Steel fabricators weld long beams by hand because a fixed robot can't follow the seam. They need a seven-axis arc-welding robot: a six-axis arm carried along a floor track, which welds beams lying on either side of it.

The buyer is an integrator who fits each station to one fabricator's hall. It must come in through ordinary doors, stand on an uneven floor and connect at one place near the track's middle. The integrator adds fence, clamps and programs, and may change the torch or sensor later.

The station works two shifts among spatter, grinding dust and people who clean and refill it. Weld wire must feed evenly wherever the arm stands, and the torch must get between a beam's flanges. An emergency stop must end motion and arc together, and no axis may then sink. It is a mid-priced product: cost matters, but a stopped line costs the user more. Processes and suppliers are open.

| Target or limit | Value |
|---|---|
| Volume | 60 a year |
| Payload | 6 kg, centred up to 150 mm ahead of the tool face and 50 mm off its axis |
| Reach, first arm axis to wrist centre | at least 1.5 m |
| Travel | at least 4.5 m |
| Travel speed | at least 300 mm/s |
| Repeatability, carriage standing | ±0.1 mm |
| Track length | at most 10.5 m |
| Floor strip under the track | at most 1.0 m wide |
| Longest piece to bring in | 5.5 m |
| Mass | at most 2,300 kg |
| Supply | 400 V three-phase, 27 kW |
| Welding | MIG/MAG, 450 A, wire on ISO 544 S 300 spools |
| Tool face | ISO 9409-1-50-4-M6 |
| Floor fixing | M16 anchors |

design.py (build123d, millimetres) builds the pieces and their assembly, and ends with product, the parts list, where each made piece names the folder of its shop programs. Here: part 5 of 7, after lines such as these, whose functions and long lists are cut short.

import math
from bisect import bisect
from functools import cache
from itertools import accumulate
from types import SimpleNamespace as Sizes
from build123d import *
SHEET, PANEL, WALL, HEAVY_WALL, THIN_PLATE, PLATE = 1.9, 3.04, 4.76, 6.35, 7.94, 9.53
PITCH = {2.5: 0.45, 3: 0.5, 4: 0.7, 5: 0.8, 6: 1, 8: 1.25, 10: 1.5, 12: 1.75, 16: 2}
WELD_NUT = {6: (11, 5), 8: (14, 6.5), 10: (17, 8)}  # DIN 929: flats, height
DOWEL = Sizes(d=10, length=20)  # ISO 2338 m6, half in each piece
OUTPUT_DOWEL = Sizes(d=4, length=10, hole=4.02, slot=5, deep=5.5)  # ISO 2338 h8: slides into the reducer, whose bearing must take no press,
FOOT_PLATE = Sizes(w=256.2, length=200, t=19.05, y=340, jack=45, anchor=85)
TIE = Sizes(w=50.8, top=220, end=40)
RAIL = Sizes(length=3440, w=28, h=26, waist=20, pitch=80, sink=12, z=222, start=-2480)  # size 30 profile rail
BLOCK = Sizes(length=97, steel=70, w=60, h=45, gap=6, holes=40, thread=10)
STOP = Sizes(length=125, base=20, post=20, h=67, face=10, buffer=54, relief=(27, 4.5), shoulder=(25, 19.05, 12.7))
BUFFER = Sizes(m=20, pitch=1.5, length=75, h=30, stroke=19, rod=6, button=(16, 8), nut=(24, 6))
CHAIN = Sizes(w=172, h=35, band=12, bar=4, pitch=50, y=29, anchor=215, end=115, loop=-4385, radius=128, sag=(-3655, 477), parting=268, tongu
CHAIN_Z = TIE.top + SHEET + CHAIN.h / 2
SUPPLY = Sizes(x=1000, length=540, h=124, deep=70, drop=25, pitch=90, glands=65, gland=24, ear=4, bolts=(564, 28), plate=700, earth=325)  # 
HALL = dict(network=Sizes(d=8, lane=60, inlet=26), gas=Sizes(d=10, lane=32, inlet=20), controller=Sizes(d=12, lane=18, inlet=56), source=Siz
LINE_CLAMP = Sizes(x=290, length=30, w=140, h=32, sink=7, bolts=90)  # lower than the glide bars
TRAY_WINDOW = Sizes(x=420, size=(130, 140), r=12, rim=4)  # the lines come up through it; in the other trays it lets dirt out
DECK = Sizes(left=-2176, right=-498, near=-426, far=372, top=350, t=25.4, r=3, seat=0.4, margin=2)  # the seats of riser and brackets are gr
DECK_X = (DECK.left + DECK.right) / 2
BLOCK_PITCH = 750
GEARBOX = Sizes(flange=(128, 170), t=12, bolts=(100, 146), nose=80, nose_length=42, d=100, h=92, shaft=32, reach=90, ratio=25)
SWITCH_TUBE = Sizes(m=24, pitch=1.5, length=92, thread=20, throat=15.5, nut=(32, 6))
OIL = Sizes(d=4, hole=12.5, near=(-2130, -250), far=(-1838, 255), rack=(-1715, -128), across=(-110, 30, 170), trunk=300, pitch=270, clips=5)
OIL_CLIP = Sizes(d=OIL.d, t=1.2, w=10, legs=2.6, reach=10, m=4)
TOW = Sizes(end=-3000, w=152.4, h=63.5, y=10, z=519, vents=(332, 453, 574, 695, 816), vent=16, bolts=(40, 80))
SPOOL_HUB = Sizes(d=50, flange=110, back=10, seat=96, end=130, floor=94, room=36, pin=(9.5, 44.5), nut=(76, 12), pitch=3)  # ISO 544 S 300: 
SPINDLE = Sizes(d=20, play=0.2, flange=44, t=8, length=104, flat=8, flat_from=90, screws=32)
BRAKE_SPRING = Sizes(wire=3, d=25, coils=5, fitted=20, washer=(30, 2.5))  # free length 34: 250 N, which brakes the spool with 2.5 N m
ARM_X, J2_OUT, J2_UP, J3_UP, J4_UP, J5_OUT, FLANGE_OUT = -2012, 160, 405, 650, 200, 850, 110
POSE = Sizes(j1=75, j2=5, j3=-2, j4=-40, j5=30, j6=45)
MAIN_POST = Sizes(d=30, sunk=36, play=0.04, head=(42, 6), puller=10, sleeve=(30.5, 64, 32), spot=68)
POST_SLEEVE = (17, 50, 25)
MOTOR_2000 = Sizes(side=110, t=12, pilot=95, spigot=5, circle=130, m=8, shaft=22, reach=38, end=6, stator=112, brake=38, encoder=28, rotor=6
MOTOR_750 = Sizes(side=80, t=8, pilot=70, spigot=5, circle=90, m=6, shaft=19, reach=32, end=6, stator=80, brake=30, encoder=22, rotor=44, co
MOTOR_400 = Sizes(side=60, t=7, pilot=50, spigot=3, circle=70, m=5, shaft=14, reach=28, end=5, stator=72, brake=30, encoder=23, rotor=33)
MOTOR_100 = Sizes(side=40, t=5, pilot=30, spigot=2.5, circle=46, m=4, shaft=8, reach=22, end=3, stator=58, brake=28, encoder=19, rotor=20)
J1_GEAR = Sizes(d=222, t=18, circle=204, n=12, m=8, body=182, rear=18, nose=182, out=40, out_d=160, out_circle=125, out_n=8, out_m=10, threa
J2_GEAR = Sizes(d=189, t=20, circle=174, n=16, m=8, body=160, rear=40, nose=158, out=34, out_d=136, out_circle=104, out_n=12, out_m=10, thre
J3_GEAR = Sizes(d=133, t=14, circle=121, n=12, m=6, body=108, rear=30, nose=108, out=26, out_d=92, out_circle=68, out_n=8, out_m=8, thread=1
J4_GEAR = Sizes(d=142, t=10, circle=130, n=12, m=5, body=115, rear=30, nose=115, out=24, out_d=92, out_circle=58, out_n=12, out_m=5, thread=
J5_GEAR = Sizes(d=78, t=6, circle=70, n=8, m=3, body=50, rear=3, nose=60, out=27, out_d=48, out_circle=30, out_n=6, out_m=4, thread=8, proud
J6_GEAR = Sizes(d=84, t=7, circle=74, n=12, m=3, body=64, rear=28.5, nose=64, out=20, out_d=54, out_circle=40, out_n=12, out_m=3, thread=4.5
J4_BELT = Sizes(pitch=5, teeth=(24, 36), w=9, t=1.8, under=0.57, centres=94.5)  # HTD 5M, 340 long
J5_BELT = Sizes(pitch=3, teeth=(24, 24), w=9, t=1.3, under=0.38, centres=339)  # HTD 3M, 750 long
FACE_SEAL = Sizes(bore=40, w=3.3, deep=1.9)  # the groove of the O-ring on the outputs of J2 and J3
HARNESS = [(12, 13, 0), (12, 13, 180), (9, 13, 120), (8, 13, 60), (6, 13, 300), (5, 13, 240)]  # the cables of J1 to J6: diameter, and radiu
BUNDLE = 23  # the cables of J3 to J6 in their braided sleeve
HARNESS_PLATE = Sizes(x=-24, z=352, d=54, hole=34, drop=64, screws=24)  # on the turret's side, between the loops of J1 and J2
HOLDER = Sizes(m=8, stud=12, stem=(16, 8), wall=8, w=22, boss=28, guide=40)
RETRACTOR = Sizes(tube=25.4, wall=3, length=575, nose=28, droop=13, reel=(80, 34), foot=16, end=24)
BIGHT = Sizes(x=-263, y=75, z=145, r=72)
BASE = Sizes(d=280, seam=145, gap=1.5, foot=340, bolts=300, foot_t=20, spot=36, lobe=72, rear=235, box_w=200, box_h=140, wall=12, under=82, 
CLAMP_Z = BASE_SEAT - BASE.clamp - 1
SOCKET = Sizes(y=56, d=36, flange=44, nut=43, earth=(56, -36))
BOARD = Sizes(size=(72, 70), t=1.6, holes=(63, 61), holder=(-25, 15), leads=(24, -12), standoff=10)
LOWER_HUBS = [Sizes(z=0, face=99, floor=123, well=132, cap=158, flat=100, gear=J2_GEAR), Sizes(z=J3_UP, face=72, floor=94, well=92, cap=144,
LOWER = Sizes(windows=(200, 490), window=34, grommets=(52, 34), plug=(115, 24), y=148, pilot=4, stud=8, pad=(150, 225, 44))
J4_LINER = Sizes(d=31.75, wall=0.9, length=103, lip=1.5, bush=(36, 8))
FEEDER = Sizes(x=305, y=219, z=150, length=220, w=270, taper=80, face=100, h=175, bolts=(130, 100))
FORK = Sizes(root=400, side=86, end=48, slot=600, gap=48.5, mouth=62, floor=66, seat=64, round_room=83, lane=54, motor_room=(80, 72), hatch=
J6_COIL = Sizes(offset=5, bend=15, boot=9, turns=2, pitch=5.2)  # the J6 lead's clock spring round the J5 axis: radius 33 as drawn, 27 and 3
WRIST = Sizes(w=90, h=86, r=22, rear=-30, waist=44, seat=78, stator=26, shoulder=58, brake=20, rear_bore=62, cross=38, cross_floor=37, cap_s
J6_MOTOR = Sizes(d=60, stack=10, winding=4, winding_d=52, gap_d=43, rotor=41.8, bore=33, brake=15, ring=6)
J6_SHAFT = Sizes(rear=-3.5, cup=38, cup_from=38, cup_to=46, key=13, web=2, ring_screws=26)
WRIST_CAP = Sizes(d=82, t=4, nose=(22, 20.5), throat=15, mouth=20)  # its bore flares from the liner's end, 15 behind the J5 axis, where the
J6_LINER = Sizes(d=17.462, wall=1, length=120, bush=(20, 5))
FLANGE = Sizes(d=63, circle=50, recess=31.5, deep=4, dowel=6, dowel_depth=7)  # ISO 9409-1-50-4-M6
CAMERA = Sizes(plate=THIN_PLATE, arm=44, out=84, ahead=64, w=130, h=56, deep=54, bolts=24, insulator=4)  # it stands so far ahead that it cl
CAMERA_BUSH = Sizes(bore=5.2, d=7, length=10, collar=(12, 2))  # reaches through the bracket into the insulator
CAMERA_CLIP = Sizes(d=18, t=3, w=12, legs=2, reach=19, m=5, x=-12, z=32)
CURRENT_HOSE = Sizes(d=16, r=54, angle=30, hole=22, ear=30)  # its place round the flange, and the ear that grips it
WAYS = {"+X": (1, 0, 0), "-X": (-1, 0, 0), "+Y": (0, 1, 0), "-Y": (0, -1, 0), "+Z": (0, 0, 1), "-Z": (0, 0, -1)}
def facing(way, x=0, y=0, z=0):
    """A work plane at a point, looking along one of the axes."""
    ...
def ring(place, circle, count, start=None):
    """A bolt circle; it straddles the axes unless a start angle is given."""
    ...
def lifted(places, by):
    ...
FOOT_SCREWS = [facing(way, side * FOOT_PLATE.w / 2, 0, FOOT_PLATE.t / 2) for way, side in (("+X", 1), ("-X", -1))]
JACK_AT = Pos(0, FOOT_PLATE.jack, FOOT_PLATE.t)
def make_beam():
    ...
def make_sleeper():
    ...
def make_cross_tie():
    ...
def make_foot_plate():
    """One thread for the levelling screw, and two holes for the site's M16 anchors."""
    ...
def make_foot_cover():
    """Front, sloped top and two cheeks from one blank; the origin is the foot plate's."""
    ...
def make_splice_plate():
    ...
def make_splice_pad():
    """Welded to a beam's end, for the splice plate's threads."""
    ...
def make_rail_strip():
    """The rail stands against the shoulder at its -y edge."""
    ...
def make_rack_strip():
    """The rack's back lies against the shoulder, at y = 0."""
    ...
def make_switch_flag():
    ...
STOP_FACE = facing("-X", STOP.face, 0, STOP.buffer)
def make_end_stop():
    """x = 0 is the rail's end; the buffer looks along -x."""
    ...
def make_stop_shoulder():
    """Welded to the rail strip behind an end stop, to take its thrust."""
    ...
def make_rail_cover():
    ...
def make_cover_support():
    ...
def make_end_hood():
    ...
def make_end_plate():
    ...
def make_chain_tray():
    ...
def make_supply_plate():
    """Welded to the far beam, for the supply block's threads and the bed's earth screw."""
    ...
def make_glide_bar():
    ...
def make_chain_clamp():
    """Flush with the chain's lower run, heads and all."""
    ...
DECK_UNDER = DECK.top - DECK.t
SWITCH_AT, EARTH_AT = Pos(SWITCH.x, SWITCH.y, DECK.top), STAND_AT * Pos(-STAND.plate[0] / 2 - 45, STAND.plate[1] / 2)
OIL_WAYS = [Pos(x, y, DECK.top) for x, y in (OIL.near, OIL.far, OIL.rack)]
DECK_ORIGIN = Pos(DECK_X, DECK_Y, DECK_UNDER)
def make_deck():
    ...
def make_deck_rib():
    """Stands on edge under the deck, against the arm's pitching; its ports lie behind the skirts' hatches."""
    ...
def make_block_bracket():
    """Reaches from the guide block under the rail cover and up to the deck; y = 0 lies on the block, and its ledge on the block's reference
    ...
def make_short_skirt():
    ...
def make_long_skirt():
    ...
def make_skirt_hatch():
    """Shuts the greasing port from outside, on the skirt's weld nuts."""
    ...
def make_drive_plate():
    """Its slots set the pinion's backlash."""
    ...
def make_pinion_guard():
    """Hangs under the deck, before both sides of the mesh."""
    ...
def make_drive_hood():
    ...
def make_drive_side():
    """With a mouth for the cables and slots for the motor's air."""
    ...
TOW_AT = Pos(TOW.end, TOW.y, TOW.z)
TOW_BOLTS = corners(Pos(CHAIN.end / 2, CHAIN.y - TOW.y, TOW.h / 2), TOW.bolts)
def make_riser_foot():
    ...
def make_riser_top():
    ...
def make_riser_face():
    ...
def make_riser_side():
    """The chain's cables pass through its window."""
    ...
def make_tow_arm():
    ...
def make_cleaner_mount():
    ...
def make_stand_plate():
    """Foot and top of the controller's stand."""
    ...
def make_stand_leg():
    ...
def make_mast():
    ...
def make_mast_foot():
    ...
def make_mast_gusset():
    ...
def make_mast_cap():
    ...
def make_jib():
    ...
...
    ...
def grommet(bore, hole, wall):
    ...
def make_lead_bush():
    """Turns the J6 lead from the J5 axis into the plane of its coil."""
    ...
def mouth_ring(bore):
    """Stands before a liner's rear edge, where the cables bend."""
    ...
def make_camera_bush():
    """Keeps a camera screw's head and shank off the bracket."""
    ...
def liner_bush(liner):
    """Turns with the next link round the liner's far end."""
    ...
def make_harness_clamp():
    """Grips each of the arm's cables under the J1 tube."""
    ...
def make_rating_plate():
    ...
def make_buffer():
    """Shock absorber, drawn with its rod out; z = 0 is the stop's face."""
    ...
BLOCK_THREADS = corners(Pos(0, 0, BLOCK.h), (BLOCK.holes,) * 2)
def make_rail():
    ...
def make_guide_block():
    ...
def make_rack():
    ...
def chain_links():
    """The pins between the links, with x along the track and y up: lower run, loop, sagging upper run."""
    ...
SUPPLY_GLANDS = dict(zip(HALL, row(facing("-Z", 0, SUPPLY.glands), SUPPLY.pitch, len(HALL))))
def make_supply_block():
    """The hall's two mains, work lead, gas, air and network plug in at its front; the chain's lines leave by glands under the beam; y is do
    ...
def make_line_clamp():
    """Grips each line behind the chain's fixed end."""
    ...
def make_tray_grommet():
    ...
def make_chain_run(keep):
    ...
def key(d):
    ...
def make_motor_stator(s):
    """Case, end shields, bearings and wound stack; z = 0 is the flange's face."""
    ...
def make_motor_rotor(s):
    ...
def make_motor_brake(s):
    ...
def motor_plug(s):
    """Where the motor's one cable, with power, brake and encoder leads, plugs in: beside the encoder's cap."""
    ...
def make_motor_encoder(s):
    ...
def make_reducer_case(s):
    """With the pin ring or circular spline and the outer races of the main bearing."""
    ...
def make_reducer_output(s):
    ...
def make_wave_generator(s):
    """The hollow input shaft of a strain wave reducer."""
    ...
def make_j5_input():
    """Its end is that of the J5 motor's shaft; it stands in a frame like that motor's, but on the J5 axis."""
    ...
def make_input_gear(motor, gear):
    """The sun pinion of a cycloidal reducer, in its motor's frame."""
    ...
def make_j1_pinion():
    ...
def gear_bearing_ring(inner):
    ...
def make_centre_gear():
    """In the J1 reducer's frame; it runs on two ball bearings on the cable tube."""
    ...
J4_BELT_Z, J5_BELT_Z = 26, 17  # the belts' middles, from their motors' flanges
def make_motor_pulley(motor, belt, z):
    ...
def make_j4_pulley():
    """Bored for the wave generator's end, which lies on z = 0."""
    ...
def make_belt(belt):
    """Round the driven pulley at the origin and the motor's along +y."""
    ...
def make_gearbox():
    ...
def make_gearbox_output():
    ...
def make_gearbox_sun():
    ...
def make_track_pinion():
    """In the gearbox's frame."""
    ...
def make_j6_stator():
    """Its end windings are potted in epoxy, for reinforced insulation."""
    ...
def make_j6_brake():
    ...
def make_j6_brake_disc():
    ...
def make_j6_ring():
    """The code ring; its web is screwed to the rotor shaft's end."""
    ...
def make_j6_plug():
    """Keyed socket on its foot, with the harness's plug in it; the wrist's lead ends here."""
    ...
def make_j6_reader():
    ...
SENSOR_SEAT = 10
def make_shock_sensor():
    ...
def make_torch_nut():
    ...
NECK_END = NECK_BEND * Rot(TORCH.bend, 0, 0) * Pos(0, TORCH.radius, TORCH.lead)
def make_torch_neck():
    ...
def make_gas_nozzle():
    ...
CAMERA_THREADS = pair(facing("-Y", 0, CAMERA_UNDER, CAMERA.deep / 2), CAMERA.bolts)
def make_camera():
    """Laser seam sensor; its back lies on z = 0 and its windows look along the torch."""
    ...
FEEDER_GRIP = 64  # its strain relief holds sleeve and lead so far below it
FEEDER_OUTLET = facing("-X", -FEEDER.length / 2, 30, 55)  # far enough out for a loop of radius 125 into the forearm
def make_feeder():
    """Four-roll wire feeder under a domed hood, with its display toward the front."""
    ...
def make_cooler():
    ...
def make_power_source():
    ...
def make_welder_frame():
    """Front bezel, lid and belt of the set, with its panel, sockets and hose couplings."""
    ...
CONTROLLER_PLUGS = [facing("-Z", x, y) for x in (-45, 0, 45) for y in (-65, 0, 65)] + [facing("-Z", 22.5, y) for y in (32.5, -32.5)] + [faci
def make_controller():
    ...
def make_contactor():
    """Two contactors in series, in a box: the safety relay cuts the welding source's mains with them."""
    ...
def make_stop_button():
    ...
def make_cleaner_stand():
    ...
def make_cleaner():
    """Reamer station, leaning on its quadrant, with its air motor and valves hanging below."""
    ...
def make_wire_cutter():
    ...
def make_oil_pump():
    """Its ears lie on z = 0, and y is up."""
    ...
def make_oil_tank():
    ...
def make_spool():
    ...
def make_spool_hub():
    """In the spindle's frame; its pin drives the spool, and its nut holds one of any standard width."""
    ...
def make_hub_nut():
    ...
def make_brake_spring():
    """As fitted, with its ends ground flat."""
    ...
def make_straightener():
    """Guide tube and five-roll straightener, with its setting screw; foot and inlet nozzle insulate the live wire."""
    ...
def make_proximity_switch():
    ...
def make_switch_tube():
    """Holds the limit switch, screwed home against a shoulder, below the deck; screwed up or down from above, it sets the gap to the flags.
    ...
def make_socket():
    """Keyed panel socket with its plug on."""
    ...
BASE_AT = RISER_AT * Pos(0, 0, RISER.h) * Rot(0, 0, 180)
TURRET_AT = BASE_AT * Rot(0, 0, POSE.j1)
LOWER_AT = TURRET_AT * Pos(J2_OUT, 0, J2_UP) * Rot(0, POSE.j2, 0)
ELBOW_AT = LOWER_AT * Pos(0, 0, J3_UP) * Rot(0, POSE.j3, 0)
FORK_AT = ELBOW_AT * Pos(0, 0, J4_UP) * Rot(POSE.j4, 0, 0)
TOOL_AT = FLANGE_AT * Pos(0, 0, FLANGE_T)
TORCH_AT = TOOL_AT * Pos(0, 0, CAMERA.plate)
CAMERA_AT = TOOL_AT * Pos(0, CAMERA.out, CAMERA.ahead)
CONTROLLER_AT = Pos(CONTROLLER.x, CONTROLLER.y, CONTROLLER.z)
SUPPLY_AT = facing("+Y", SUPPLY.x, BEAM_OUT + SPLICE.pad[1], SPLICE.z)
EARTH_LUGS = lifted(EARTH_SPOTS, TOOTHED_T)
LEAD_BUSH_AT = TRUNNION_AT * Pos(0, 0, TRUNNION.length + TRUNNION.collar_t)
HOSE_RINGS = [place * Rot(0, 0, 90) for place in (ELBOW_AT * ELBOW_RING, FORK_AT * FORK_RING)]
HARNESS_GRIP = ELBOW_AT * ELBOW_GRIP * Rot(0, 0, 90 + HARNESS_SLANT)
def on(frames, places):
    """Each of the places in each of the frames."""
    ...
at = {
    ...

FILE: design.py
    "Camera bush": on(CAMERA_AT, lifted(CAMERA_THREADS, CAMERA.plate + CAMERA.insulator)),
    "Camera screw": on(CAMERA_AT, lifted(CAMERA_THREADS, CAMERA.plate + CAMERA.insulator + CAMERA_BUSH.collar[1])),
    "Camera hose clip": [TOOL_AT * CAMERA_CLIP_SEAT],
    "Hose clip screw, thread lock": [TOOL_AT * CAMERA_CLIP_SEAT * Pos(CAMERA_CLIP.reach, 0, CAMERA_CLIP.legs)],
    "Current hose bush": [TOOL_AT * CURRENT_EAR],
    "Shock sensor": [TORCH_AT],
    "Shock sensor screw": ring(TORCH_AT * Pos(0, 0, SENSOR_SEAT), FLANGE.circle, 4),
    "Torch neck": [TORCH_AT],
    "Torch nut": [TORCH_AT],
    "Gas nozzle": [TORCH_AT * NECK_END],
}

STEEL, SHAFT_STEEL, ALLOY_STEEL, IRON, LAMINATE, NYLON = "mild steel S235", "steel C45", "alloy steel 42CrMo4", "ductile iron", "phenolic laminate", "PA12"
ALUMINIUM, SHEET_ALUMINIUM, CAST_ALUMINIUM = "aluminium 6061-T6", "aluminium 5052-H32", "aluminium A356"  # the castings are A356-T6, solution-treated and aged before they are milled
RED, DARK, GREY, ORANGE, BLACK = "#c23b3b paint", "#27374a paint", "#8b8f94 paint", "#ee661c paint", "black anodised"
RAIL_SET = "profile rail and carriage 30, standard, 3440 long, 38.7 kN"
RACK_SET = "rack and pinion set, module 2, 30 teeth, hardened and ground"
TRACK_GEARBOX = "planetary gearbox 115, 25 to 1, 230 N m"
SERVO_2000 = "AC servo motor 2 kW, 6.4 N m, 19 N m peak, 400 V, with oil seal, brake 8 N m and 23-bit absolute encoder"
SERVO_750 = "AC servo motor 750 W, 2.4 N m, 7.2 N m peak, 400 V, with oil seal, brake 3.2 N m and 23-bit absolute encoder"
SERVO_400 = "AC servo motor 400 W, 1.27 N m, 3.8 N m peak, 400 V, with brake 1.5 N m and 23-bit absolute encoder"
SERVO_100 = "AC servo motor 100 W, 0.32 N m, 0.95 N m peak, 400 V, with brake 0.35 N m and 23-bit absolute encoder"
FRAMELESS = "frameless torque motor 60 x 10, bore 33, 0.5 N m, 5000 rpm, windings potted for 560 V"
HOLLOW_BRAKE = "hollow spring-applied brake 0.6 N m, 24 V, bore 33"
RING_ENCODER = "magnetic encoder ring and reader 44, bore 33, absolute 18 bit, multi-turn"
J1_REDUCER = "hollow cycloidal reducer 50C with pinion and centre gear on two ball bearings 6811, 113 to 1, 490 N m, main bearing 1760 N m"
J2_REDUCER = "cycloidal reducer 80N with input gear, 129 to 1, 784 N m, main bearing 2150 N m"
J3_REDUCER = "cycloidal reducer 25N with input gear, 126 to 1, 245 N m, main bearing 780 N m"
J4_REDUCER = "strain wave reducer, hollow, size 32, with spigot and pin hole on the output, 50 to 1, 76 N m, bore 36, main bearing 580 N m"
J5_REDUCER = "strain wave gearhead, size 17, flat, with input shaft, ratio 80, 22 N m"
J6_REDUCER = "strain wave reducer, hollow, size 17, with spigot and pin hole on the output, 50 to 1, 16 N m, bore 19"
IDLE = "sealed deep groove ball bearing 6810-2RS"
DRAG_CHAIN = "drag chain 35 x 148, radius 128, pitch 50, gliding, with separators and end brackets, the moving one with a strain relief comb and ties"
CONTROL_SET = "robot controller, 400 V 5 kVA, with seven servo drives, 24 V supply, safety relay and emergency stop"
WELDING_SET = "pulse MIG welding source 500 A on its water cooler, 400 V 22 kVA"
TORCH_SET = "water-cooled MIG torch 500 A, 45 degree neck"
CLEANER_SET = "torch cleaning station with reamer and spray, 24 V, 6 bar"
LUBRICATOR = "electric oil lubricator 24 V, 0.8 l"
SPOOL_ADAPTER = "wire spool hub 50 with drive pin and hand nut, for spools S 300"


def copies(name, shape):
    return [place * shape for place in at[name]]


def every(*names):
    """All copies of these pieces; a name with its number stands for that copy."""
    return [copy for name in names for copy in ([f"{name}-{k + 1}" for k in range(len(at[name]))] if name in at else [name])]


def place_of(copy):
    name, _, number = copy.rpartition("-")
    return at[name][int(number) - 1]


def point(place, *p):
    return [round(v, 3) for v in (place * Pos(*p)).position] if p else point(place, 0, 0, 0)


def way(place, along="+Z"):
    """A direction of a frame, in the product."""
    return [round(v, 6) for v in (place * Pos(*WAYS.get(along, along))).position - place.position]


def made(folder, material, finish, threads=()):
    return {"folder": folder, "material": material, "finish": finish, **({"threads": threads} if threads else {})}


def bought(what, material, finish, grams, threads=()):
    return {"bought": what, "material": material, "finish": finish, "grams": grams, **({"threads": threads} if threads else {})}


def female(places, m, depth, pitch=None):
    return [{"male": False, "d": m, "pitch": pitch or PITCH[m], "from": point(p), "to": point(p, 0, 0, -depth)} for p in places]


def male(m, z0, z1, pitch=None):
    return [{"male": True, "d": m, "pitch": pitch or PITCH[m], "from": [0, 0, z0], "to": [0, 0, z1]}]


def shaft_end(tip, m):
    return female([Pos(0, 0, tip)], m, 2 * m + 1)


def put(name, along="+Z", travel=100):
    """Steps for the copies of a piece that don't touch each other; each comes from that side of its own frame."""
    ways = {}
    for copy in every(*([name] if isinstance(name, str) else name)):
        ways.setdefault(tuple(way(place_of(copy), along)), []).append(copy)
    return [{"put": names, "from": list(direction), "travel": travel} for direction, names in ways.items()]


def in_turn(name, along="+Z", travel=100):
    return [step for copy in every(name) for step in put(copy, along, travel)]


def together(names, place, along="+Z", travel=150):
    """The parts of one unit, or a group, in one step."""
    return [{"put": every(*names), "from": way(place, along), "travel": travel}]


def group(name, first, *steps):
    return [{"group": name, "steps": [{"put": every(*first)}, *(step for some in steps for step in some)]}]


def hinge(name, on_body, moves, place, along="+Z", limits=None, drawn=0):
    return {"name": name, "type": "hinge", "on": on_body, "moves": moves, "at": point(place), "axis": way(place, along), **({"range": [v - drawn for v in limits]} if limits else {})}


def welds(name, *others):
    """Each copy of a piece with the copies that the same place in the lists names."""
    return [[copy, other, "weld"] for names in others for copy, other in zip(every(name), names if isinstance(names, list) else [names] * len(at[name]))]


def beam_under(place):
    """Beams 1 and 2 are the left section's near and far one, 3 and 4 the right section's far and near one."""
    p = place.position
    return f"Beam-{(1 if p.Y < 0 else 2) if p.X < 1 else (4 if p.Y < 0 else 3)}"


def beams(name, y):
    return [beam_under(place * Pos(0, y)) for place in at[name]]


def run(body, frame, *points):
    """Points of a cable's way, which move with that body."""
    return [(body, (frame * Pos(*p)).position) for p in points]


def plug(body, place, height, straight=30):
    """The end of a cable on a plug of that height, and the straight piece before it."""
    return run(body, place, (0, 0, height + straight), (0, 0, height))


def bend(place, r, start, end, step=30):
    """Points on an arc about the work plane's normal."""
    count = math.ceil(abs(end - start) / step)
    return [tuple((place * Rot(0, 0, start + (end - start) * k / count) * Pos(r, 0)).position) for k in range(count + 1)]


def headings(path):
    """At each point, the tangent of the circle through it and its neighbours."""
    steps = [(b - a) / (b - a).length**2 for (_, a), (_, b) in zip(path, path[1:])]
    return [(a + b).normalized() for a, b in zip([steps[0], *steps], [*steps, steps[-1]])]


def strand(path, radius, angle):
    """One cable of a bundle, at that radius and angle from the bundle's middle."""
    side, out = Vector(0, 1, 0), []
    for (body, p), ahead in zip(path, headings(path)):
        side = (side - ahead * side.dot(ahead)).normalized()
        out.append((body, p + side.rotate(Axis((0, 0, 0), ahead), angle) * radius))
    return out


def cable(d, finish, *runs):
    path = [p for some in runs for p in some]
    return {"d": d, "finish": finish, "through": [[body, [round(v, 1) for v in p], [round(v, 3) for v in ahead]] for (body, p), ahead in zip(path, headings(path))]}


def motor_end(body, frame, s, straight=30):
    return plug(body, frame * motor_plug(s), 0.16 * s.side, straight)


def motor_parts(name, k=1):
    return [f"{name} {part}-{k}" for part in ("stator", "rotor", "brake", "encoder")]


# ---------------------------------------------------------------- Cable ways
HERE = Location()
SHEATH, OIL_HOSE = "black rubber", "#c9c28a plastic"
FEEDER_AT = ELBOW_AT * FEEDER_SHELF
TO_THE_TUBE = run("carriage", BASE_AT, (18 - BASE.rear, -SOCKET.y, BASE.window_z), (55 - BASE.rear, -50, BASE.window_z - 8), (112 - BASE.rear, -26, BASE.window_z - 34))
THROUGH_J1 = run("carriage", BASE_AT, (-62, 0, 20), (-31, 0, 27), (-8, 0, 50), (0, 0, 80), (0, 0, CLAMP_Z), (0, 0, CLAMP_Z + BASE.clamp)) + run("turret", TURRET_AT, (0, 0, 160), (0, 0, 225))
UP_THE_ARM = (run("turret", TURRET_AT, (5, -3, 280), (4, -22, 324), (-10, -54, 348)) + run("turret", TURRET_AT * HARNESS_SEAT, (1, 0, -16), (0, 0, 0), (0, 0, 18))  # from J1 to the turret's bush
              + run("turret", TURRET_AT, (-42, -195, 362), (-105, -255, 408), (-150, -268, 490)) + run("lower arm", LOWER_AT, (-305, -238, 150), (-238, -195, 200), (-140, -156, 203))  # 700 for J2, which takes 640
              + run("lower arm", LOWER_AT * Pos(0, -LOWER.y), (-80, 0, 200), (-58, 0, 200), (-42, 0, 201), (-12, 0, 216), (4, 0, 255), (10, 0, 345), (12, 0, 430), (3, 0, 466), (-18, 0, 485), (-42, 0, 490), (-70, 0, 490))
              + run("lower arm", LOWER_AT, (-130, -156, 505), (-188, -169, 557), (-209, -163, 633)) + run("elbow", ELBOW_AT, (-176, -108, 66), (-128, -33, 59))  # 535 +-10 for J3, which takes 480
              + run("elbow", HARNESS_GRIP * holder_eye(BUNDLE), (0, 0, 16), (0, 0, 0), (0, 0, -14)))
TORCH_LOOP = Sizes(x=-60, r=(FEEDER.y + FEEDER_OUTLET.position.Y) / 2, z=J4_UP + 4)
OIL_OVER, OIL_UNDER = DECK.top + OIL.d / 2 + OIL_CLIP.t, DECK_UNDER - OIL.d / 2 - OIL_CLIP.t
ARM_BUNDLE = [(7, 135), (7, 45), (7, 315), (7, 225)]
CHAIN_PINS = chain_links()[0]
IN_THE_CHAIN = [("frame" if p.Y < CHAIN_Z + 1 else "carriage", Vector(p.X, CHAIN.y, p.Y)) for k, p in enumerate(CHAIN_PINS) if k % 12 == 0 or CHAIN.loop + 130 > p.X or (p.Y > CHAIN_Z + 1 and k % 4 == 0) or p is CHAIN_PINS[-1]]


def from_socket(axis):
    """The harness from the power socket in the base to the top of the J1 tube."""
    _, radius, angle = HARNESS[axis - 1]
    return strand(TO_THE_TUBE, radius / 2, angle) + strand(THROUGH_J1, radius, angle)


def to_the_elbow(axis):
    return from_socket(axis) + strand(UP_THE_ARM, *ARM_BUNDLE[axis - 3])


def through_j4(y, z):
    """A lead beside the torch cable in the liner, then under that cable's guide and through its collar."""
    return run("elbow", ELBOW_AT * Pos(0, y, J4_UP - 8), (20, 0, -4), (70, 0, 0), (125, 0, 0), (180, 0, 0)) + run("forearm", FORK_AT, (240, y + 3, -16), (305, y, -21), (380, y, z), (408, y, z))


def j6_coil():
    """From the bush's mouth onto the clock spring, and round it to the lane in the idle prong."""
    s, mouth = J6_COIL, J6_COIL.bend - J6_COIL.offset
    start, r, top = math.degrees(math.atan2(-s.bend, mouth)), math.hypot(mouth, s.bend) + s.bend, s.bend + 2
    swing = 360 * s.turns + start + 115 - POSE.j5
    coil = [(x, y, top - s.pitch * k * swing / 360 / (8 * s.turns + 1)) for k, (x, y, _) in enumerate(bend(HERE, r, start, start - swing, 45))]
    boot = bend(facing("-Y", mouth, 0, 2), s.bend, 180, 90, 15) + bend(Pos(mouth, -s.bend, top), s.bend, 90, start, 20)[1:-1]
    return run("wrist", LEAD_BUSH_AT, *boot, *coil[:8]) + run("forearm", LEAD_BUSH_AT, *coil[8:])

def from_the_hall(name, y, out=0):
    """From the supply block under the far beam, up through the tray's window and the clamp, and through drag chain, tow arm and riser; y and out are its place in the tow arm."""
    line, gland_at = HALL[name], SUPPLY_AT * SUPPLY_GLANDS[name]
    (x, _, z), lane, r = gland_at.position, CHAIN.y + line.lane, 60 + 2 * line.d
    rise = [(x - r - 20, z), (650, 52), (600, 74), (515, 143), (TRAY_WINDOW.x, TIE.top), (375, CHAIN_Z - 5), (330, CHAIN_Z), (LINE_CLAMP.x, CHAIN_Z)]
    start = run("frame", gland_at, (0, 0, SUPPLY.gland)) + run("frame", HERE, (x, lane + r + 15, z), *bend(Pos(x - r, lane + r, z), r, 0, -90), *((along, lane, up) for along, up in rise))
    arm = run("carriage", HERE, (TOW.end + 130, CHAIN.y, TOW.z + 9), (TOW.end + 400, CHAIN.y, TOW.z), (ARM_X - 130, CHAIN.y, TOW.z), (ARM_X + 70, CHAIN.y, TOW.z), (ARM_X + 125, CHAIN.y, TOW.z))
    close, spread = strand(IN_THE_CHAIN + arm, math.hypot(y, out), math.degrees(math.atan2(out, y))), strand(IN_THE_CHAIN + arm, line.lane, 0)
    return start + spread[:-len(arm) - 1] + close[-len(arm) - 1:]


def on_deck(*points):
    return run("carriage", HERE, *points)


def from_controller(k, low):
    """From one of the plugs under it down to that height, and out of the stand toward the arm."""
    place = CONTROLLER_AT * CONTROLLER_PLUGS[k]
    x, y, _ = place.position
    return plug("carriage", place, 16, 200)[::-1] + on_deck((x - 6, y, low + 150), (x - 45, y, low + 42), (x - 150, y, low), (-1440, y, low))


def oil_drop(side, k):
    """From a tee in that side's oil line, round the rail cover's hem, to the inner end of a guide block."""
    x, inward = DECK_X + k * BLOCK_PITCH, 1 if k < 0 else -1
    ways = [(150, OIL.trunk, OIL_UNDER), (122, 314, 310), (104, 324, 265), (100, 323, 216), (96, 304, 197), (86, 283, 204), (68, 275, 220), (BLOCK.length / 2, 274, RAIL.z)]
    return on_deck(*((x + inward * along, side * y, z) for along, y, z in ways))


def oil_line(side):
    """In its clips under the deck, from the first guide block to the last."""
    clips = on_deck(*((DECK_X + x, side * OIL.trunk, OIL_UNDER) for x in (170 - BLOCK_PITCH, 210 - BLOCK_PITCH, 0, BLOCK_PITCH - 210, BLOCK_PITCH - 170)))
    return oil_drop(side, -1)[::-1] + clips + oil_drop(side, 1)


def through_deck(k):
    return run("carriage", OIL_WAYS[k], (0, 0, 3), (0, 0, -DECK.t / 2), (0, 0, -DECK.t))


def over_the_forearm(port, side):
    """From the feeder's back round the retractor's bight, which pays out the 690 that J4, J5 and J6 take, and through both rings; the hose lies that far off their middle."""
    _, out, up = (FEEDER_SHELF * port).position
    middle = Pos(BIGHT.x, BIGHT.y, BIGHT.z + side) * Rot(0, -RETRACTOR.droop, 0)
    bight = run("elbow", ELBOW_AT * middle, (40, BIGHT.r + 1, -1), *bend(HERE, BIGHT.r, 90, 270, 20), (40, 4 - BIGHT.r, 0))
    rings = [run(body, place * holder_eye(HOLDER.guide), *((-side, 0, z) for z in (25, 0, -25))) for body, place in zip(("elbow", "forearm"), HOSE_RINGS)]
    return (plug("elbow", FEEDER_AT * port, 16, 60)[::-1] + run("elbow", ELBOW_AT, (-60, (out + BIGHT.y + BIGHT.r) / 2, up - 8 + side)) + bight
            + run("elbow", ELBOW_AT, (-120, 52, 170 + side), (-45, 80, 225 + side), (35, 89, 287 + side)) + rings[0] + run("forearm", FORK_AT, (330, -28 - side, 122 + side / 2)) + rings[1])


def to_the_feeder(socket):
    """Through the feeder's strain relief to its socket."""
    return run("elbow", FEEDER_AT * socket, (0, 0, FEEDER_GRIP + 12), (0, 0, FEEDER_GRIP - 12), (0, 0, 14))


def earth_end(body, k):
    return run(body, EARTH_LUGS[k], (0, LUG_REACH + 18, 6), (0, LUG_REACH, 4))


if __name__ == "__main__":
    assembly = Compound(children=[
        *copies("Foot plate", make_foot_plate()),  # Foot plate
        *copies("Sleeper", make_sleeper()),  # Sleeper
        *copies("Beam", make_beam()),  # Beam
        *copies("Cross tie", make_cross_tie()),  # Cross tie
        *copies("Rail strip", make_rail_strip()),  # Rail strip
        *copies("Rack strip", make_rack_strip()),  # Rack strip
        *copies("Stop shoulder", make_stop_shoulder()),  # Stop shoulder
        *copies("Switch flag", make_switch_flag()),  # Switch flag
        *copies("Cover support", make_cover_support()),  # Cover support
        *copies("Chain tray", make_chain_tray()),  # Chain tray
        *copies("Glide bar", make_glide_bar()),  # Glide bar
        *copies("End plate", make_end_plate()),  # End plate
        *copies("End hood", make_end_hood()),  # End hood
        *copies("Splice pad", make_splice_pad()),  # Splice pad
        *copies("Supply plate", make_supply_plate()),  # Supply plate
        *copies("Splice plate", make_splice_plate()),  # Splice plate
        *copies("Splice bolt", hex_bolt(10, 20)),  # Splice bolt
        *copies("Splice dowel", pin(DOWEL.d, DOWEL.length)),  # Splice dowel
        *copies("Levelling screw", hex_bolt(16, 50)),  # Levelling screw
        *copies("Levelling nut", nut(16)),  # Levelling nut
        *copies("Foot cover", make_foot_cover()),  # Foot cover
        *copies("Foot cover screw", button_screw(6, 10)),  # Foot cover screw
        *copies("Guide rail", make_rail()),  # Guide rail
        *copies("Rail screw", cap_screw(8, 25)),  # Rail screw
        *copies("Rack", make_rack()),  # Rack
        *copies("Rack screw", cap_screw(6, 30)),  # Rack screw
        *copies("End stop", make_end_stop()),  # End stop
        *copies("End stop screw", cap_screw(8, 30)),  # End stop screw
        *copies("Buffer", make_buffer()),  # Buffer
        *copies("Buffer nut", special_nut(BUFFER.m, *BUFFER.nut)),  # Buffer nut
        *copies("Rail cover", make_rail_cover()),  # Rail cover
        *copies("Cover screw", button_screw(6, 8)),  # Cover screw
        *copies("Drag chain lower run", make_chain_run(Keep.BOTTOM)),  # Drag chain lower run
        *copies("Drag chain upper run", make_chain_run(Keep.TOP)),  # Drag chain upper run
        *copies("Chain clamp", make_chain_clamp()),  # Chain clamp
        *copies("Chain bolt, thread lock", sunk_screw(6, 45)),  # Chain bolt, thread lock
        *copies("Chain nut", nut(6)),  # Chain nut
        *copies("Supply block", make_supply_block()),  # Supply block
        *copies("Supply screw, thread lock", cap_screw(6, 14)),  # Supply screw, thread lock
        *copies("Earth washer", annulus(6.4, 11, TOOTHED_T)),  # Earth washer
        *copies("Earth lug", cable_lug(6, LUG_REACH)),  # Earth lug
        *copies("Earth screw, thread lock", cap_screw(6, 12)),  # Earth screw, thread lock
        *copies("Line clamp", make_line_clamp()),  # Line clamp
        *copies("Line clamp screw, thread lock", cap_screw(6, 35)),  # Line clamp screw, thread lock
        *copies("Tray nut", nut(6)),  # Tray nut
        *copies("Tray grommet", make_tray_grommet()),  # Tray grommet
        *copies("Guide block", make_guide_block()),  # Guide block
        *copies("Block bracket", make_block_bracket()),  # Block bracket
        *copies("Block screw", cap_screw(8, 20)),  # Block screw
        *copies("Deck", make_deck()),  # Deck
        *copies("Deck rib", make_deck_rib()),  # Deck rib
        *copies("Rib screw", sunk_screw(8, 40)),  # Rib screw
        *copies("Pinion guard", make_pinion_guard()),  # Pinion guard
        *copies("Guard screw, thread lock", button_screw(6, 12)),  # Guard screw, thread lock
        *copies("Deck grommet", grommet(OIL.d + 1, OIL.hole, DECK.t)),  # Deck grommet
        *copies("Oil clip", p_clip(OIL_CLIP)),  # Oil clip
        *copies("Oil clip screw, thread lock", button_screw(4, 10)),  # Oil clip screw, thread lock
        *copies("Deck screw", cap_screw(10, 40)),  # Deck screw
        *copies("Short skirt", make_short_skirt()),  # Short skirt
        *copies("Long skirt", make_long_skirt()),  # Long skirt
        *copies("Hatch nut", special_nut(6, *WELD_NUT[6])),  # Hatch nut
        *copies("Skirt screw, thread lock", button_screw(6, 12)),  # Skirt screw, thread lock
        *copies("Skirt hatch", make_skirt_hatch()),  # Skirt hatch
        *copies("Hatch screw, thread lock", button_screw(6, 8)),  # Hatch screw, thread lock
        *copies("Drive plate", make_drive_plate()),  # Drive plate
        *copies("Drive plate screw", cap_screw(10, 35)),  # Drive plate screw
        *copies("Gearbox housing", make_gearbox()),  # Gearbox housing
        *copies("Gearbox output shaft", make_gearbox_output()),  # Gearbox output shaft
        *copies("Gearbox sun gear", make_gearbox_sun()),  # Gearbox sun gear
        *copies("Gearbox screw", cap_screw(8, 22)),  # Gearbox screw
        *copies("Track pinion", make_track_pinion()),  # Track pinion
        *copies("Pinion key", key(GEARBOX.shaft)),  # Pinion key
        *copies("Pinion screw, thread lock", cap_screw(8, 20)),  # Pinion screw, thread lock
        *copies("Main motor stator", make_motor_stator(MOTOR_2000)),  # Main motor stator
        *copies("Main motor rotor", make_motor_rotor(MOTOR_2000)),  # Main motor rotor
        *copies("Main motor brake", make_motor_brake(MOTOR_2000)),  # Main motor brake
        *copies("Main motor encoder", make_motor_encoder(MOTOR_2000)),  # Main motor encoder
        *copies("Main motor key", key(MOTOR_2000.shaft)),  # Main motor key
        *copies("Main motor screw", cap_screw(8, 22)),  # Main motor screw
        *copies("Main motor hub screw, thread lock", cap_screw(6, 16)),  # Main motor hub screw, thread lock
        *copies("Drive hood", make_drive_hood()),  # Drive hood
        *copies("Drive side", make_drive_side()),  # Drive side
        *copies("Drive hood screw, thread lock", button_screw(6, 12)),  # Drive hood screw, thread lock
        *copies("Sleeve holder", make_sleeve_holder()),  # Sleeve holder
        *copies("Sleeve holder screw", cap_screw(6, 16)),  # Sleeve holder screw
        *copies("Sleeve holder nut", nut(6)),  # Sleeve holder nut
        *copies("Limit switch", make_proximity_switch()),  # Limit switch
        *copies("Switch tube", make_switch_tube()),  # Switch tube
        *copies("Switch tube nut", special_nut(SWITCH_TUBE.m, *SWITCH_TUBE.nut)),  # Switch tube nut
        *copies("Riser foot", make_riser_foot()),  # Riser foot
        *copies("Riser face", make_riser_face()),  # Riser face
        *copies("Riser side", make_riser_side()),  # Riser side
        *copies("Riser top", make_riser_top()),  # Riser top
        *copies("Riser screw", cap_screw(12, 35)),  # Riser screw
        *copies("Mount dowel", pin(DOWEL.d, DOWEL.length)),  # Mount dowel
        *copies("Tow arm", make_tow_arm()),  # Tow arm
        *copies("Tow screw, thread lock", button_screw(6, 20)),  # Tow screw, thread lock
        *copies("Tow arm grommet", grommet(10, TOW.vent, WALL)),  # Tow arm grommet
        *copies("Cleaner mount", make_cleaner_mount()),  # Cleaner mount
        *copies("Cleaner stand", make_cleaner_stand()),  # Cleaner stand
        *copies("Torch cleaner", make_cleaner()),  # Torch cleaner
        *copies("Wire cutter", make_wire_cutter()),  # Wire cutter
        *copies("Cutter screw", cap_screw(6, 25)),  # Cutter screw
        *copies("Cleaner screw, thread lock", cap_screw(8, 25)),  # Cleaner screw, thread lock
        *copies("Cleaner nut", nut(8)),  # Cleaner nut
        *copies("Swivel screw", cap_screw(8, 20)),  # Swivel screw
        *copies("Oil pump", make_oil_pump()),  # Oil pump
        *copies("Oil tank", make_oil_tank()),  # Oil tank
        *copies("Pump screw, thread lock", cap_screw(6, 16)),  # Pump screw, thread lock
        *copies("Stand plate", make_stand_plate()),  # Stand plate
        *copies("Stand leg", make_stand_leg()),  # Stand leg
        *copies("Stand screw, thread lock", cap_screw(8, 20)),  # Stand screw, thread lock
        *copies("Controller", make_controller()),  # Controller
        *copies("Emergency stop button", make_stop_button()),  # Emergency stop button
        *copies("Controller screw, thread lock", cap_screw(8, 20)),  # Controller screw, thread lock
        *copies("Water cooler", make_cooler()),  # Water cooler
        *copies("Welding source", make_power_source()),  # Welding source
        *copies("Welder bezel", make_welder_frame()),  # Welder bezel
        *copies("Welder screw", cap_screw(8, 30)),  # Welder screw
        *copies("Weld contactor", make_contactor()),  # Weld contactor
        *copies("Contactor screw, thread lock", cap_screw(6, 14)),  # Contactor screw, thread lock
        *copies("Mast foot", make_mast_foot()),  # Mast foot
        *copies("Mast", make_mast()),  # Mast
        *copies("Mast gusset", make_mast_gusset()),  # Mast gusset
        *copies("Mast cap", make_mast_cap()),  # Mast cap
        *copies("Jib", make_jib()),  # Jib
        *copies("Jib brace", make_jib_brace()),  # Jib brace
        *copies("Mast screw, thread lock", cap_screw(10, 35)),  # Mast screw, thread lock
        *copies("Cleat nut", special_nut(10, *WELD_NUT[10])),  # Cleat nut
        *copies("Cleat bolt, thread lock", hex_bolt(10, 16)),  # Cleat bolt, thread lock
        *copies("Jib nut", special_nut(8, *WELD_NUT[8])),  # Jib nut
        *copies("Conduit balancer", make_balancer()),  # Conduit balancer
        *copies("Spool foot", make_spool_foot()),  # Spool foot
        *copies("Spool upright", make_spool_upright()),  # Spool upright
        *copies("Spool cheek", make_spool_cheek()),  # Spool cheek
        *copies("Spool shelf", make_spool_shelf()),  # Spool shelf
        *copies("Spool foot screw, thread lock", cap_screw(8, 20)),  # Spool foot screw, thread lock
        *copies("Spindle", make_spindle()),  # Spindle
        *copies("Spindle screw", cap_screw(6, 16)),  # Spindle screw
        *copies("Brake lining", annulus(SPINDLE.d, SPINDLE.flange, SPOOL_HUB.back - SPINDLE.t)),  # Brake lining
        *copies("Spool hub", make_spool_hub()),  # Spool hub
        *copies("Wire spool", make_spool()),  # Wire spool
        *copies("Hub nut", make_hub_nut()),  # Hub nut
        *copies("Spool washer", make_spool_washer()),  # Spool washer
        *copies("Brake spring", make_brake_spring()),  # Brake spring
        *copies("Spring washer", annulus(10.5, *BRAKE_SPRING.washer)),  # Spring washer
        *copies("Spool screw, thread lock", cap_screw(10, 35)),  # Spool screw, thread lock
        *copies("Wire straightener", make_straightener()),  # Wire straightener
        *copies("Straightener screw", cap_screw(5, 12)),  # Straightener screw
        *copies("Base", make_base()),  # Base
        *copies("Base bolt", cap_screw(16, 45)),  # Base bolt
        *copies("Harness clamp", make_harness_clamp()),  # Harness clamp
        *copies("Rating plate", make_rating_plate()),  # Rating plate
        *copies("Connector plate", make_connector_plate()),  # Connector plate
        *copies("Connector plate screw, thread lock", cap_screw(5, 10)),  # Connector plate screw, thread lock
        *copies("Power socket", make_socket()),  # Power socket
        *copies("Signal socket", make_socket()),  # Signal socket
        *copies("Socket nut", annulus(SOCKET.d, SOCKET.nut, 5)),  # Socket nut
        *copies("Battery board", make_battery_board()),  # Battery board
        *copies("Board standoff", standoff(3, 5.5, BOARD.standoff, 6)),  # Board standoff
        *copies("Board screw", cap_screw(3, 6)),  # Board screw
        *copies("Main stop post", make_main_stop_post()),  # Main stop post
        *copies("Main stop sleeve", annulus(*MAIN_POST.sleeve)),  # Main stop sleeve
        *copies("Stop post", make_stop_post_screw()),  # Stop post
        *copies("Stop sleeve", annulus(*POST_SLEEVE)),  # Stop sleeve
        *copies("Turret", make_turret()),  # Turret
        *copies("J1 reducer case", make_reducer_case(J1_GEAR)),  # J1 reducer case
        *copies("J1 reducer output", make_reducer_output(J1_GEAR)),  # J1 reducer output
        *copies("J1 seal ring", o_ring(J1_GEAR.body - 4)),  # J1 seal ring
        *copies("J1 case screw", cap_screw(8, 30)),  # J1 case screw
        *copies("J1 output screw", cap_screw(10, 40)),  # J1 output screw
        *copies("J1 centre gear", make_centre_gear()),  # J1 centre gear
        *copies("Gear bearing inner ring", gear_bearing_ring(True)),  # Gear bearing inner ring
        *copies("Gear bearing outer ring", gear_bearing_ring(False)),  # Gear bearing outer ring
        *copies("J1 pinion", make_j1_pinion()),  # J1 pinion
        *copies("J1 shaft seal", make_shaft_seal()),  # J1 shaft seal
        *copies("Main motor seal ring", o_ring(MOTOR_2000.pilot, MOTOR_2000.cord)),  # Main motor seal ring
        *copies("Grease plug", make_grease_plug()),  # Grease plug
        *copies("Harness plate", make_harness_plate()),  # Harness plate
        *copies("Harness plate screw, thread lock", button_screw(6, 10)),  # Harness plate screw, thread lock
        *copies("Harness bush", grommet(BUNDLE, HARNESS_PLATE.hole, 12)),  # Harness bush
        *copies("Lower arm", make_lower_arm()),  # Lower arm
        *copies("Output seal ring", o_ring(FACE_SEAL.bore)),  # Output seal ring
        *copies("J2 reducer case", make_reducer_case(J2_GEAR)),  # J2 reducer case
        *copies("J2 reducer output", make_reducer_output(J2_GEAR)),  # J2 reducer output
        *copies("J2 seal ring", o_ring(J2_GEAR.body - 4)),  # J2 seal ring
        *copies("J2 case screw", cap_screw(8, 35)),  # J2 case screw
        *copies("J2 output screw", cap_screw(10, 35)),  # J2 output screw
        *copies("J2 input gear", make_input_gear(MOTOR_2000, J2_GEAR)),  # J2 input gear
        *copies("Shoulder cap post", standoff(6, 10, LOWER_HUBS[0].cap - LOWER_HUBS[0].floor, LOWER.stud)),  # Shoulder cap post
        *copies("Shoulder cap", make_shoulder_cap()),  # Shoulder cap
        *copies("Elbow cap post", standoff(6, 10, LOWER_HUBS[1].cap - LOWER_HUBS[1].floor, LOWER.stud)),  # Elbow cap post
        *copies("Elbow cap", make_elbow_cap()),  # Elbow cap
        *copies("Hub cap screw, thread lock", button_screw(6, 12)),  # Hub cap screw, thread lock
        *copies("Arm grommet", annulus(BUNDLE, LOWER.window + CAST_SQUEEZE, 18)),  # Arm grommet
        *copies("Core plug", make_hole_plug()),  # Core plug
        *copies("Elbow", make_elbow()),  # Elbow
        *copies("J3 reducer case", make_reducer_case(J3_GEAR)),  # J3 reducer case
        *copies("J3 reducer output", make_reducer_output(J3_GEAR)),  # J3 reducer output
        *copies("J3 seal ring", o_ring(J3_GEAR.body - 4)),  # J3 seal ring
        *copies("J3 case screw", cap_screw(6, 25)),  # J3 case screw
        *copies("J3 output screw", cap_screw(8, 30)),  # J3 output screw
        *copies("J3 input gear", make_input_gear(MOTOR_750, J3_GEAR)),  # J3 input gear
        *copies("J3 motor stator", make_motor_stator(MOTOR_750)),  # J3 motor stator
        *copies("J3 motor rotor", make_motor_rotor(MOTOR_750)),  # J3 motor rotor
        *copies("J3 motor brake", make_motor_brake(MOTOR_750)),  # J3 motor brake
        *copies("J3 motor encoder", make_motor_encoder(MOTOR_750)),  # J3 motor encoder
        *copies("J3 motor key", key(MOTOR_750.shaft)),  # J3 motor key
        *copies("J3 motor screw", cap_screw(6, 16)),  # J3 motor screw
        *copies("J3 motor hub screw, thread lock", cap_screw(6, 16)),  # J3 motor hub screw, thread lock
        *copies("J3 motor seal ring", o_ring(MOTOR_750.pilot, MOTOR_750.cord)),  # J3 motor seal ring
        *copies("J4 reducer case", make_reducer_case(J4_GEAR)),  # J4 reducer case
        *copies("J4 reducer output", make_reducer_output(J4_GEAR)),  # J4 reducer output
        *copies("J4 case screw", cap_screw(5, 20)),  # J4 case screw
        *copies("J4 output screw", cap_screw(5, 20)),  # J4 output screw
        *copies("J4 wave generator", make_wave_generator(J4_GEAR)),  # J4 wave generator
        *copies("J4 pulley", make_j4_pulley()),  # J4 pulley
        *copies("J4 pulley screw, thread lock", cap_screw(3, 20)),  # J4 pulley screw, thread lock
        *copies("J4 belt", make_belt(J4_BELT)),  # J4 belt
        *copies("J4 plate", make_j4_plate()),  # J4 plate
        *copies("J4 plate screw", cap_screw(5, 16)),  # J4 plate screw
        *copies("J4 cover", make_j4_cover()),  # J4 cover
        *copies("J4 cover screw", cap_screw(5, 16)),  # J4 cover screw
        *copies("J4 liner", make_j4_liner()),  # J4 liner
        *copies("J4 mouth ring", mouth_ring(J4_LINER.d - 2 * J4_LINER.wall)),  # J4 mouth ring
        *copies("J4 motor stator", make_motor_stator(MOTOR_400)),  # J4 motor stator
        *copies("J4 motor rotor", make_motor_rotor(MOTOR_400)),  # J4 motor rotor
        *copies("J4 motor brake", make_motor_brake(MOTOR_400)),  # J4 motor brake
        *copies("J4 motor encoder", make_motor_encoder(MOTOR_400)),  # J4 motor encoder
        *copies("J4 motor key", key(MOTOR_400.shaft)),  # J4 motor key
        *copies("J4 motor screw", cap_screw(5, 14)),  # J4 motor screw
        *copies("J4 motor hub screw, thread lock", cap_screw(5, 12)),  # J4 motor hub screw, thread lock
        *copies("J4 motor pulley", make_motor_pulley(MOTOR_400, J4_BELT, J4_BELT_Z)),  # J4 motor pulley
        *copies("Feeder bracket", make_feeder_bracket()),  # Feeder bracket
        *copies("Feeder bracket screw, thread lock", cap_screw(6, 20)),  # Feeder bracket screw, thread lock
        *copies("Wire feeder", make_feeder()),  # Wire feeder
        *copies("Feeder screw, thread lock", cap_screw(6, 20)),  # Feeder screw, thread lock
        *copies("Retractor arm", make_retractor_arm()),  # Retractor arm
        *copies("Retractor arm screw, thread lock", cap_screw(6, 25)),  # Retractor arm screw, thread lock
        *copies("Hose retractor", make_hose_retractor()),  # Hose retractor
        *copies("Retractor screw, thread lock", cap_screw(8, 40)),  # Retractor screw, thread lock
        *copies("Hose ring", line_holder(HOLDER.guide)),  # Hose ring
        *copies("Harness holder", line_holder(BUNDLE)),  # Harness holder
        *copies("Forearm hub", make_forearm_hub()),  # Forearm hub
        *copies("Output dowel", pin(OUTPUT_DOWEL.d, OUTPUT_DOWEL.length)),  # Output dowel
        *copies("J4 liner bush", liner_bush(J4_LINER)),  # J4 liner bush
        *copies("Forearm tube", make_forearm_tube()),  # Forearm tube
        *copies("Forearm screw", cap_screw(6, 20)),  # Forearm screw
        *copies("Fork", make_fork()),  # Fork
        *copies("Cable guide", make_cable_guide()),  # Cable guide
        *copies("J5 plate", make_j5_plate()),  # J5 plate
        *copies("J5 plate screw", cap_screw(4, 14)),  # J5 plate screw
        *copies("J5 motor stator", make_motor_stator(MOTOR_100)),  # J5 motor stator
        *copies("J5 motor rotor", make_motor_rotor(MOTOR_100)),  # J5 motor rotor
        *copies("J5 motor brake", make_motor_brake(MOTOR_100)),  # J5 motor brake
        *copies("J5 motor encoder", make_motor_encoder(MOTOR_100)),  # J5 motor encoder
        *copies("J5 motor screw", cap_screw(4, 10)),  # J5 motor screw
        *copies("J5 wave generator", make_j5_input()),  # J5 wave generator
        *copies("J5 key", key(MOTOR_100.shaft)),  # J5 key
        *copies("J5 pulley", make_motor_pulley(MOTOR_100, J5_BELT, J5_BELT_Z)),  # J5 pulley
        *copies("J5 pulley screw, thread lock", cap_screw(3, 8)),  # J5 pulley screw, thread lock
        *copies("J5 belt", make_belt(J5_BELT)),  # J5 belt
        *copies("Side cover", make_side_cover()),  # Side cover
        *copies("Side cover screw", cap_screw(4, 12)),  # Side cover screw
        *copies("Wrist body", make_wrist_body()),  # Wrist body
        *copies("J5 reducer case", make_reducer_case(J5_GEAR)),  # J5 reducer case
        *copies("J5 reducer output", make_reducer_output(J5_GEAR)),  # J5 reducer output
        *copies("J5 case screw", cap_screw(3, 12)),  # J5 case screw
        *copies("J5 output screw", cap_screw(4, 12)),  # J5 output screw
        *copies("Idle bearing outer ring", annulus(57, *FORK.bearing[1:])),  # Idle bearing outer ring
        *copies("Bearing retainer", make_bearing_retainer()),  # Bearing retainer
        *copies("Retainer screw", cap_screw(3, 8)),  # Retainer screw
        *copies("J6 plug", make_j6_plug()),  # J6 plug
        *copies("J6 plug screw, thread lock", cap_screw(4, 10)),  # J6 plug screw, thread lock
        *copies("Idle bearing inner ring", annulus(FORK.bearing[0], 56.8, FORK.bearing[2])),  # Idle bearing inner ring
        *copies("Trunnion", make_trunnion()),  # Trunnion
        *copies("Trunnion screw", cap_screw(3, 30)),  # Trunnion screw
        *copies("Trunnion grommet", make_lead_bush()),  # Trunnion grommet
        *copies("Wrist earth lug", cable_lug(3, LUG_REACH / 2)),  # Wrist earth lug
        *copies("Wrist earth screw, thread lock", cap_screw(3, 8)),  # Wrist earth screw, thread lock
        *copies("J6 motor stator", make_j6_stator()),  # J6 motor stator
        *copies("J6 motor rotor", annulus(J6_MOTOR.bore, J6_MOTOR.rotor, J6_SHAFT.cup_from - WRIST.stator + 1)),  # J6 motor rotor
        *copies("Rotor shaft", make_rotor_shaft()),  # Rotor shaft
        *copies("Rotor shaft screw", cap_screw(3, 50)),  # Rotor shaft screw
        *copies("J6 key", key(8)),  # J6 key
        *copies("J6 brake", make_j6_brake()),  # J6 brake
        *copies("Brake set screw, thread lock", set_screw(4, 12)),  # Brake set screw, thread lock
        *copies("J6 brake disc", make_j6_brake_disc()),  # J6 brake disc
        *copies("J6 encoder ring", make_j6_ring()),  # J6 encoder ring
        *copies("Ring screw, thread lock", cap_screw(2.5, 8)),  # Ring screw, thread lock
        *copies("J6 encoder reader", make_j6_reader()),  # J6 encoder reader
        *copies("Reader screw", cap_screw(2.5, 12)),  # Reader screw
        *copies("Wrist cap", make_wrist_cap()),  # Wrist cap
        *copies("Wrist cap screw", cap_screw(3, 10)),  # Wrist cap screw
        *copies("J6 liner", make_j6_liner()),  # J6 liner
        *copies("J6 mouth ring", mouth_ring(WRIST_CAP.mouth)),  # J6 mouth ring
        *copies("J6 reducer case", make_reducer_case(J6_GEAR)),  # J6 reducer case
        *copies("J6 reducer output", make_reducer_output(J6_GEAR)),  # J6 reducer output
        *copies("J6 case screw", cap_screw(3, 12)),  # J6 case screw
        *copies("J6 output screw", cap_screw(3, 12)),  # J6 output screw
        *copies("J6 wave generator", make_wave_generator(J6_GEAR)),  # J6 wave generator
        *copies("Tool flange", make_tool_flange()),  # Tool flange
        *copies("J6 liner bush", liner_bush(J6_LINER)),  # J6 liner bush
        *copies("Flange dowel", pin(FLANGE.dowel, 20)),  # Flange dowel

        *copies("Camera bracket", make_camera_bracket()),  # Camera bracket
        *copies("Camera insulator", make_camera_insulator()),  # Camera insulator
        *copies("Seam camera", make_camera()),  # Seam camera
        *copies("Camera bush", make_camera_bush()),  # Camera bush
        *copies("Camera screw", cap_screw(5, 25)),  # Camera screw
        *copies("Camera hose clip", p_clip(CAMERA_CLIP)),  # Camera hose clip
        *copies("Hose clip screw, thread lock", button_screw(5, 10)),  # Hose clip screw, thread lock
        *copies("Current hose bush", grommet(CURRENT_HOSE.d - 0.3, CURRENT_HOSE.hole, CAMERA.plate)),  # Current hose bush
        *copies("Shock sensor", make_shock_sensor()),  # Shock sensor
        *copies("Shock sensor screw", cap_screw(6, 25)),  # Shock sensor screw
        *copies("Torch neck", make_torch_neck()),  # Torch neck
        *copies("Torch nut", make_torch_nut()),  # Torch nut
        *copies("Gas nozzle", make_gas_nozzle()),  # Gas nozzle
    ])

    product = {
        "name": "Seven-axis arc welding robot on a floor track",
        "yearly": 60,
        "pieces": {
            "Foot plate": made("foot_plate", STEEL, DARK, female([JACK_AT], 16, FOOT_PLATE.t) + female(FOOT_SCREWS, 6, 12)),
            "Sleeper": made("sleeper", STEEL, DARK),
            "Beam": made("beam", STEEL, DARK),
            "Cross tie": made("cross_tie", STEEL, DARK),
            "Rail strip": made("rail_strip", STEEL, DARK),
            "Rack strip": made("rack_strip", STEEL, DARK),
            "Stop shoulder": made("stop_shoulder", STEEL, DARK),
            "Switch flag": made("switch_flag", STEEL, DARK),
            "Cover support": made("cover_support", STEEL, DARK),
            "Chain tray": made("chain_tray", STEEL, GREY),
            "Glide bar": made("glide_bar", STEEL, GREY),
            "End plate": made("end_plate", STEEL, RED),
            "End hood": made("end_hood", STEEL, RED),
            "Splice pad": made("splice_pad", STEEL, DARK),
            "Supply plate": made("supply_plate", STEEL, DARK),
            "Splice plate": made("splice_plate", STEEL, DARK),
            "Splice bolt": {"bought": "ISO4017 M10x20"},
            "Splice dowel": {"bought": "ISO2338 10x20"},
            "Levelling screw": {"bought": "ISO4017 M16x50"},
            "Levelling nut": {"bought": "ISO4032 M16"},
            "Foot cover": made("foot_cover", STEEL, RED),
            "Foot cover screw": {"bought": "ISO7380 M6x10"},
            "Guide rail": bought(RAIL_SET, "bearing steel", "ground steel", 15400),
            "Rail screw": {"bought": "ISO4762 M8x25"},
            "Rack": bought(RACK_SET, "steel C45", "blackened steel", 4100),
            "Rack screw": {"bought": "ISO4762 M6x30"},
            "End stop": made("end_stop", STEEL, "zinc steel", female([STOP_FACE], BUFFER.m, STOP.post, BUFFER.pitch)),
            "End stop screw": {"bought": "ISO4762 M8x30"},
            "Buffer": bought("hydraulic shock absorber M20 x 1.5, stroke 19, 100 J a stroke", "steel", "blackened steel", 150, male(BUFFER.m, 0, -STOP.post - 2 * BUFFER.nut[1], BUFFER.pitch)),
            "Buffer nut": bought("lock nut M20 x 1.5", "steel", "blackened steel", 9, female([Pos(0, 0, BUFFER.nut[1])], BUFFER.m, BUFFER.nut[1], BUFFER.pitch)),
            "Rail cover": made("rail_cover", STEEL, RED),
            "Cover screw": {"bought": "ISO7380 M6x8"},
            "Drag chain lower run": bought(DRAG_CHAIN, "PA6-GF30", "#3a3d42 plastic", 11500),
            "Drag chain upper run": bought(DRAG_CHAIN, "PA6-GF30", "#3a3d42 plastic", 4500, female([TOW_AT * p for p in lifted(TOW_BOLTS, -WALL)], 6, 17)),
            "Chain clamp": made("chain_clamp", STEEL, RED),
            "Chain bolt, thread lock": {"bought": "ISO10642 M6x45"},
            "Chain nut": {"bought": "ISO4032 M6"},
            "Supply block": bought("connection box IP54 with six cable glands and inlets: CEE 32 A, CEE 16 A, welding socket 500 A, gas and air couplings, M23 for network and stop line", "steel sheet, PA6-GF30", "grey steel", 4200),
            "Supply screw, thread lock": {"bought": "ISO4762 M6x14"},
            "Earth washer": bought("serrated lock washer DIN 6798 A 6.4", "spring steel", "zinc steel", 0.3),
            "Earth lug": bought("tubular cable lug 16 mm2, M6", "tinned copper", "nickel", 6),
            "Earth screw, thread lock": {"bought": "ISO4762 M6x12"},
            "Line clamp": bought("split strain relief clamp 140 x 32, for six lines of 8 to 22", "PA6-GF30", "black plastic", 120),
            "Line clamp screw, thread lock": {"bought": "ISO4762 M6x35"},
            "Tray nut": {"bought": "ISO4032 M6"},
            "Tray grommet": bought("edge protection strip for 2 mm sheet, 520 long", "rubber EPDM", "black rubber", 14),
            "Guide block": bought(RAIL_SET, "bearing steel", "ground steel", 880, female(BLOCK_THREADS, 8, BLOCK.thread)),
            "Block bracket": made("block_bracket", IRON, DARK),
            "Block screw": {"bought": "ISO4762 M8x20"},
            "Deck": made("deck", STEEL, DARK, female([DECK_ORIGIN.inverse() * SWITCH_AT], SWITCH_TUBE.m, DECK.t, SWITCH_TUBE.pitch)),
            "Deck rib": made("deck_rib", STEEL, DARK),
            "Rib screw": {"bought": "ISO10642 M8x40"},
            "Pinion guard": made("pinion_guard", STEEL, DARK),
            "Guard screw, thread lock": {"bought": "ISO7380 M6x12"},
            "Deck grommet": bought("long cable bush 12.5, bore 5", "rubber NBR", "black rubber", 3),
            "Oil clip": bought("P-clip 4 mm, nylon, M4", "PA6", "black plastic", 0.6),
            "Oil clip screw, thread lock": {"bought": "ISO7380 M4x10"},
            "Deck screw": {"bought": "ISO4762 M10x40"},
            "Short skirt": made("short_skirt", STEEL, DARK),
            "Long skirt": made("long_skirt", STEEL, DARK),
            "Hatch nut": bought("hexagon weld nut DIN 929 M6", "steel", DARK, 3, female([Pos(0, 0, WELD_NUT[6][1])], 6, WELD_NUT[6][1])),
            "Skirt screw, thread lock": {"bought": "ISO7380 M6x12"},
            "Skirt hatch": made("skirt_hatch", STEEL, DARK),
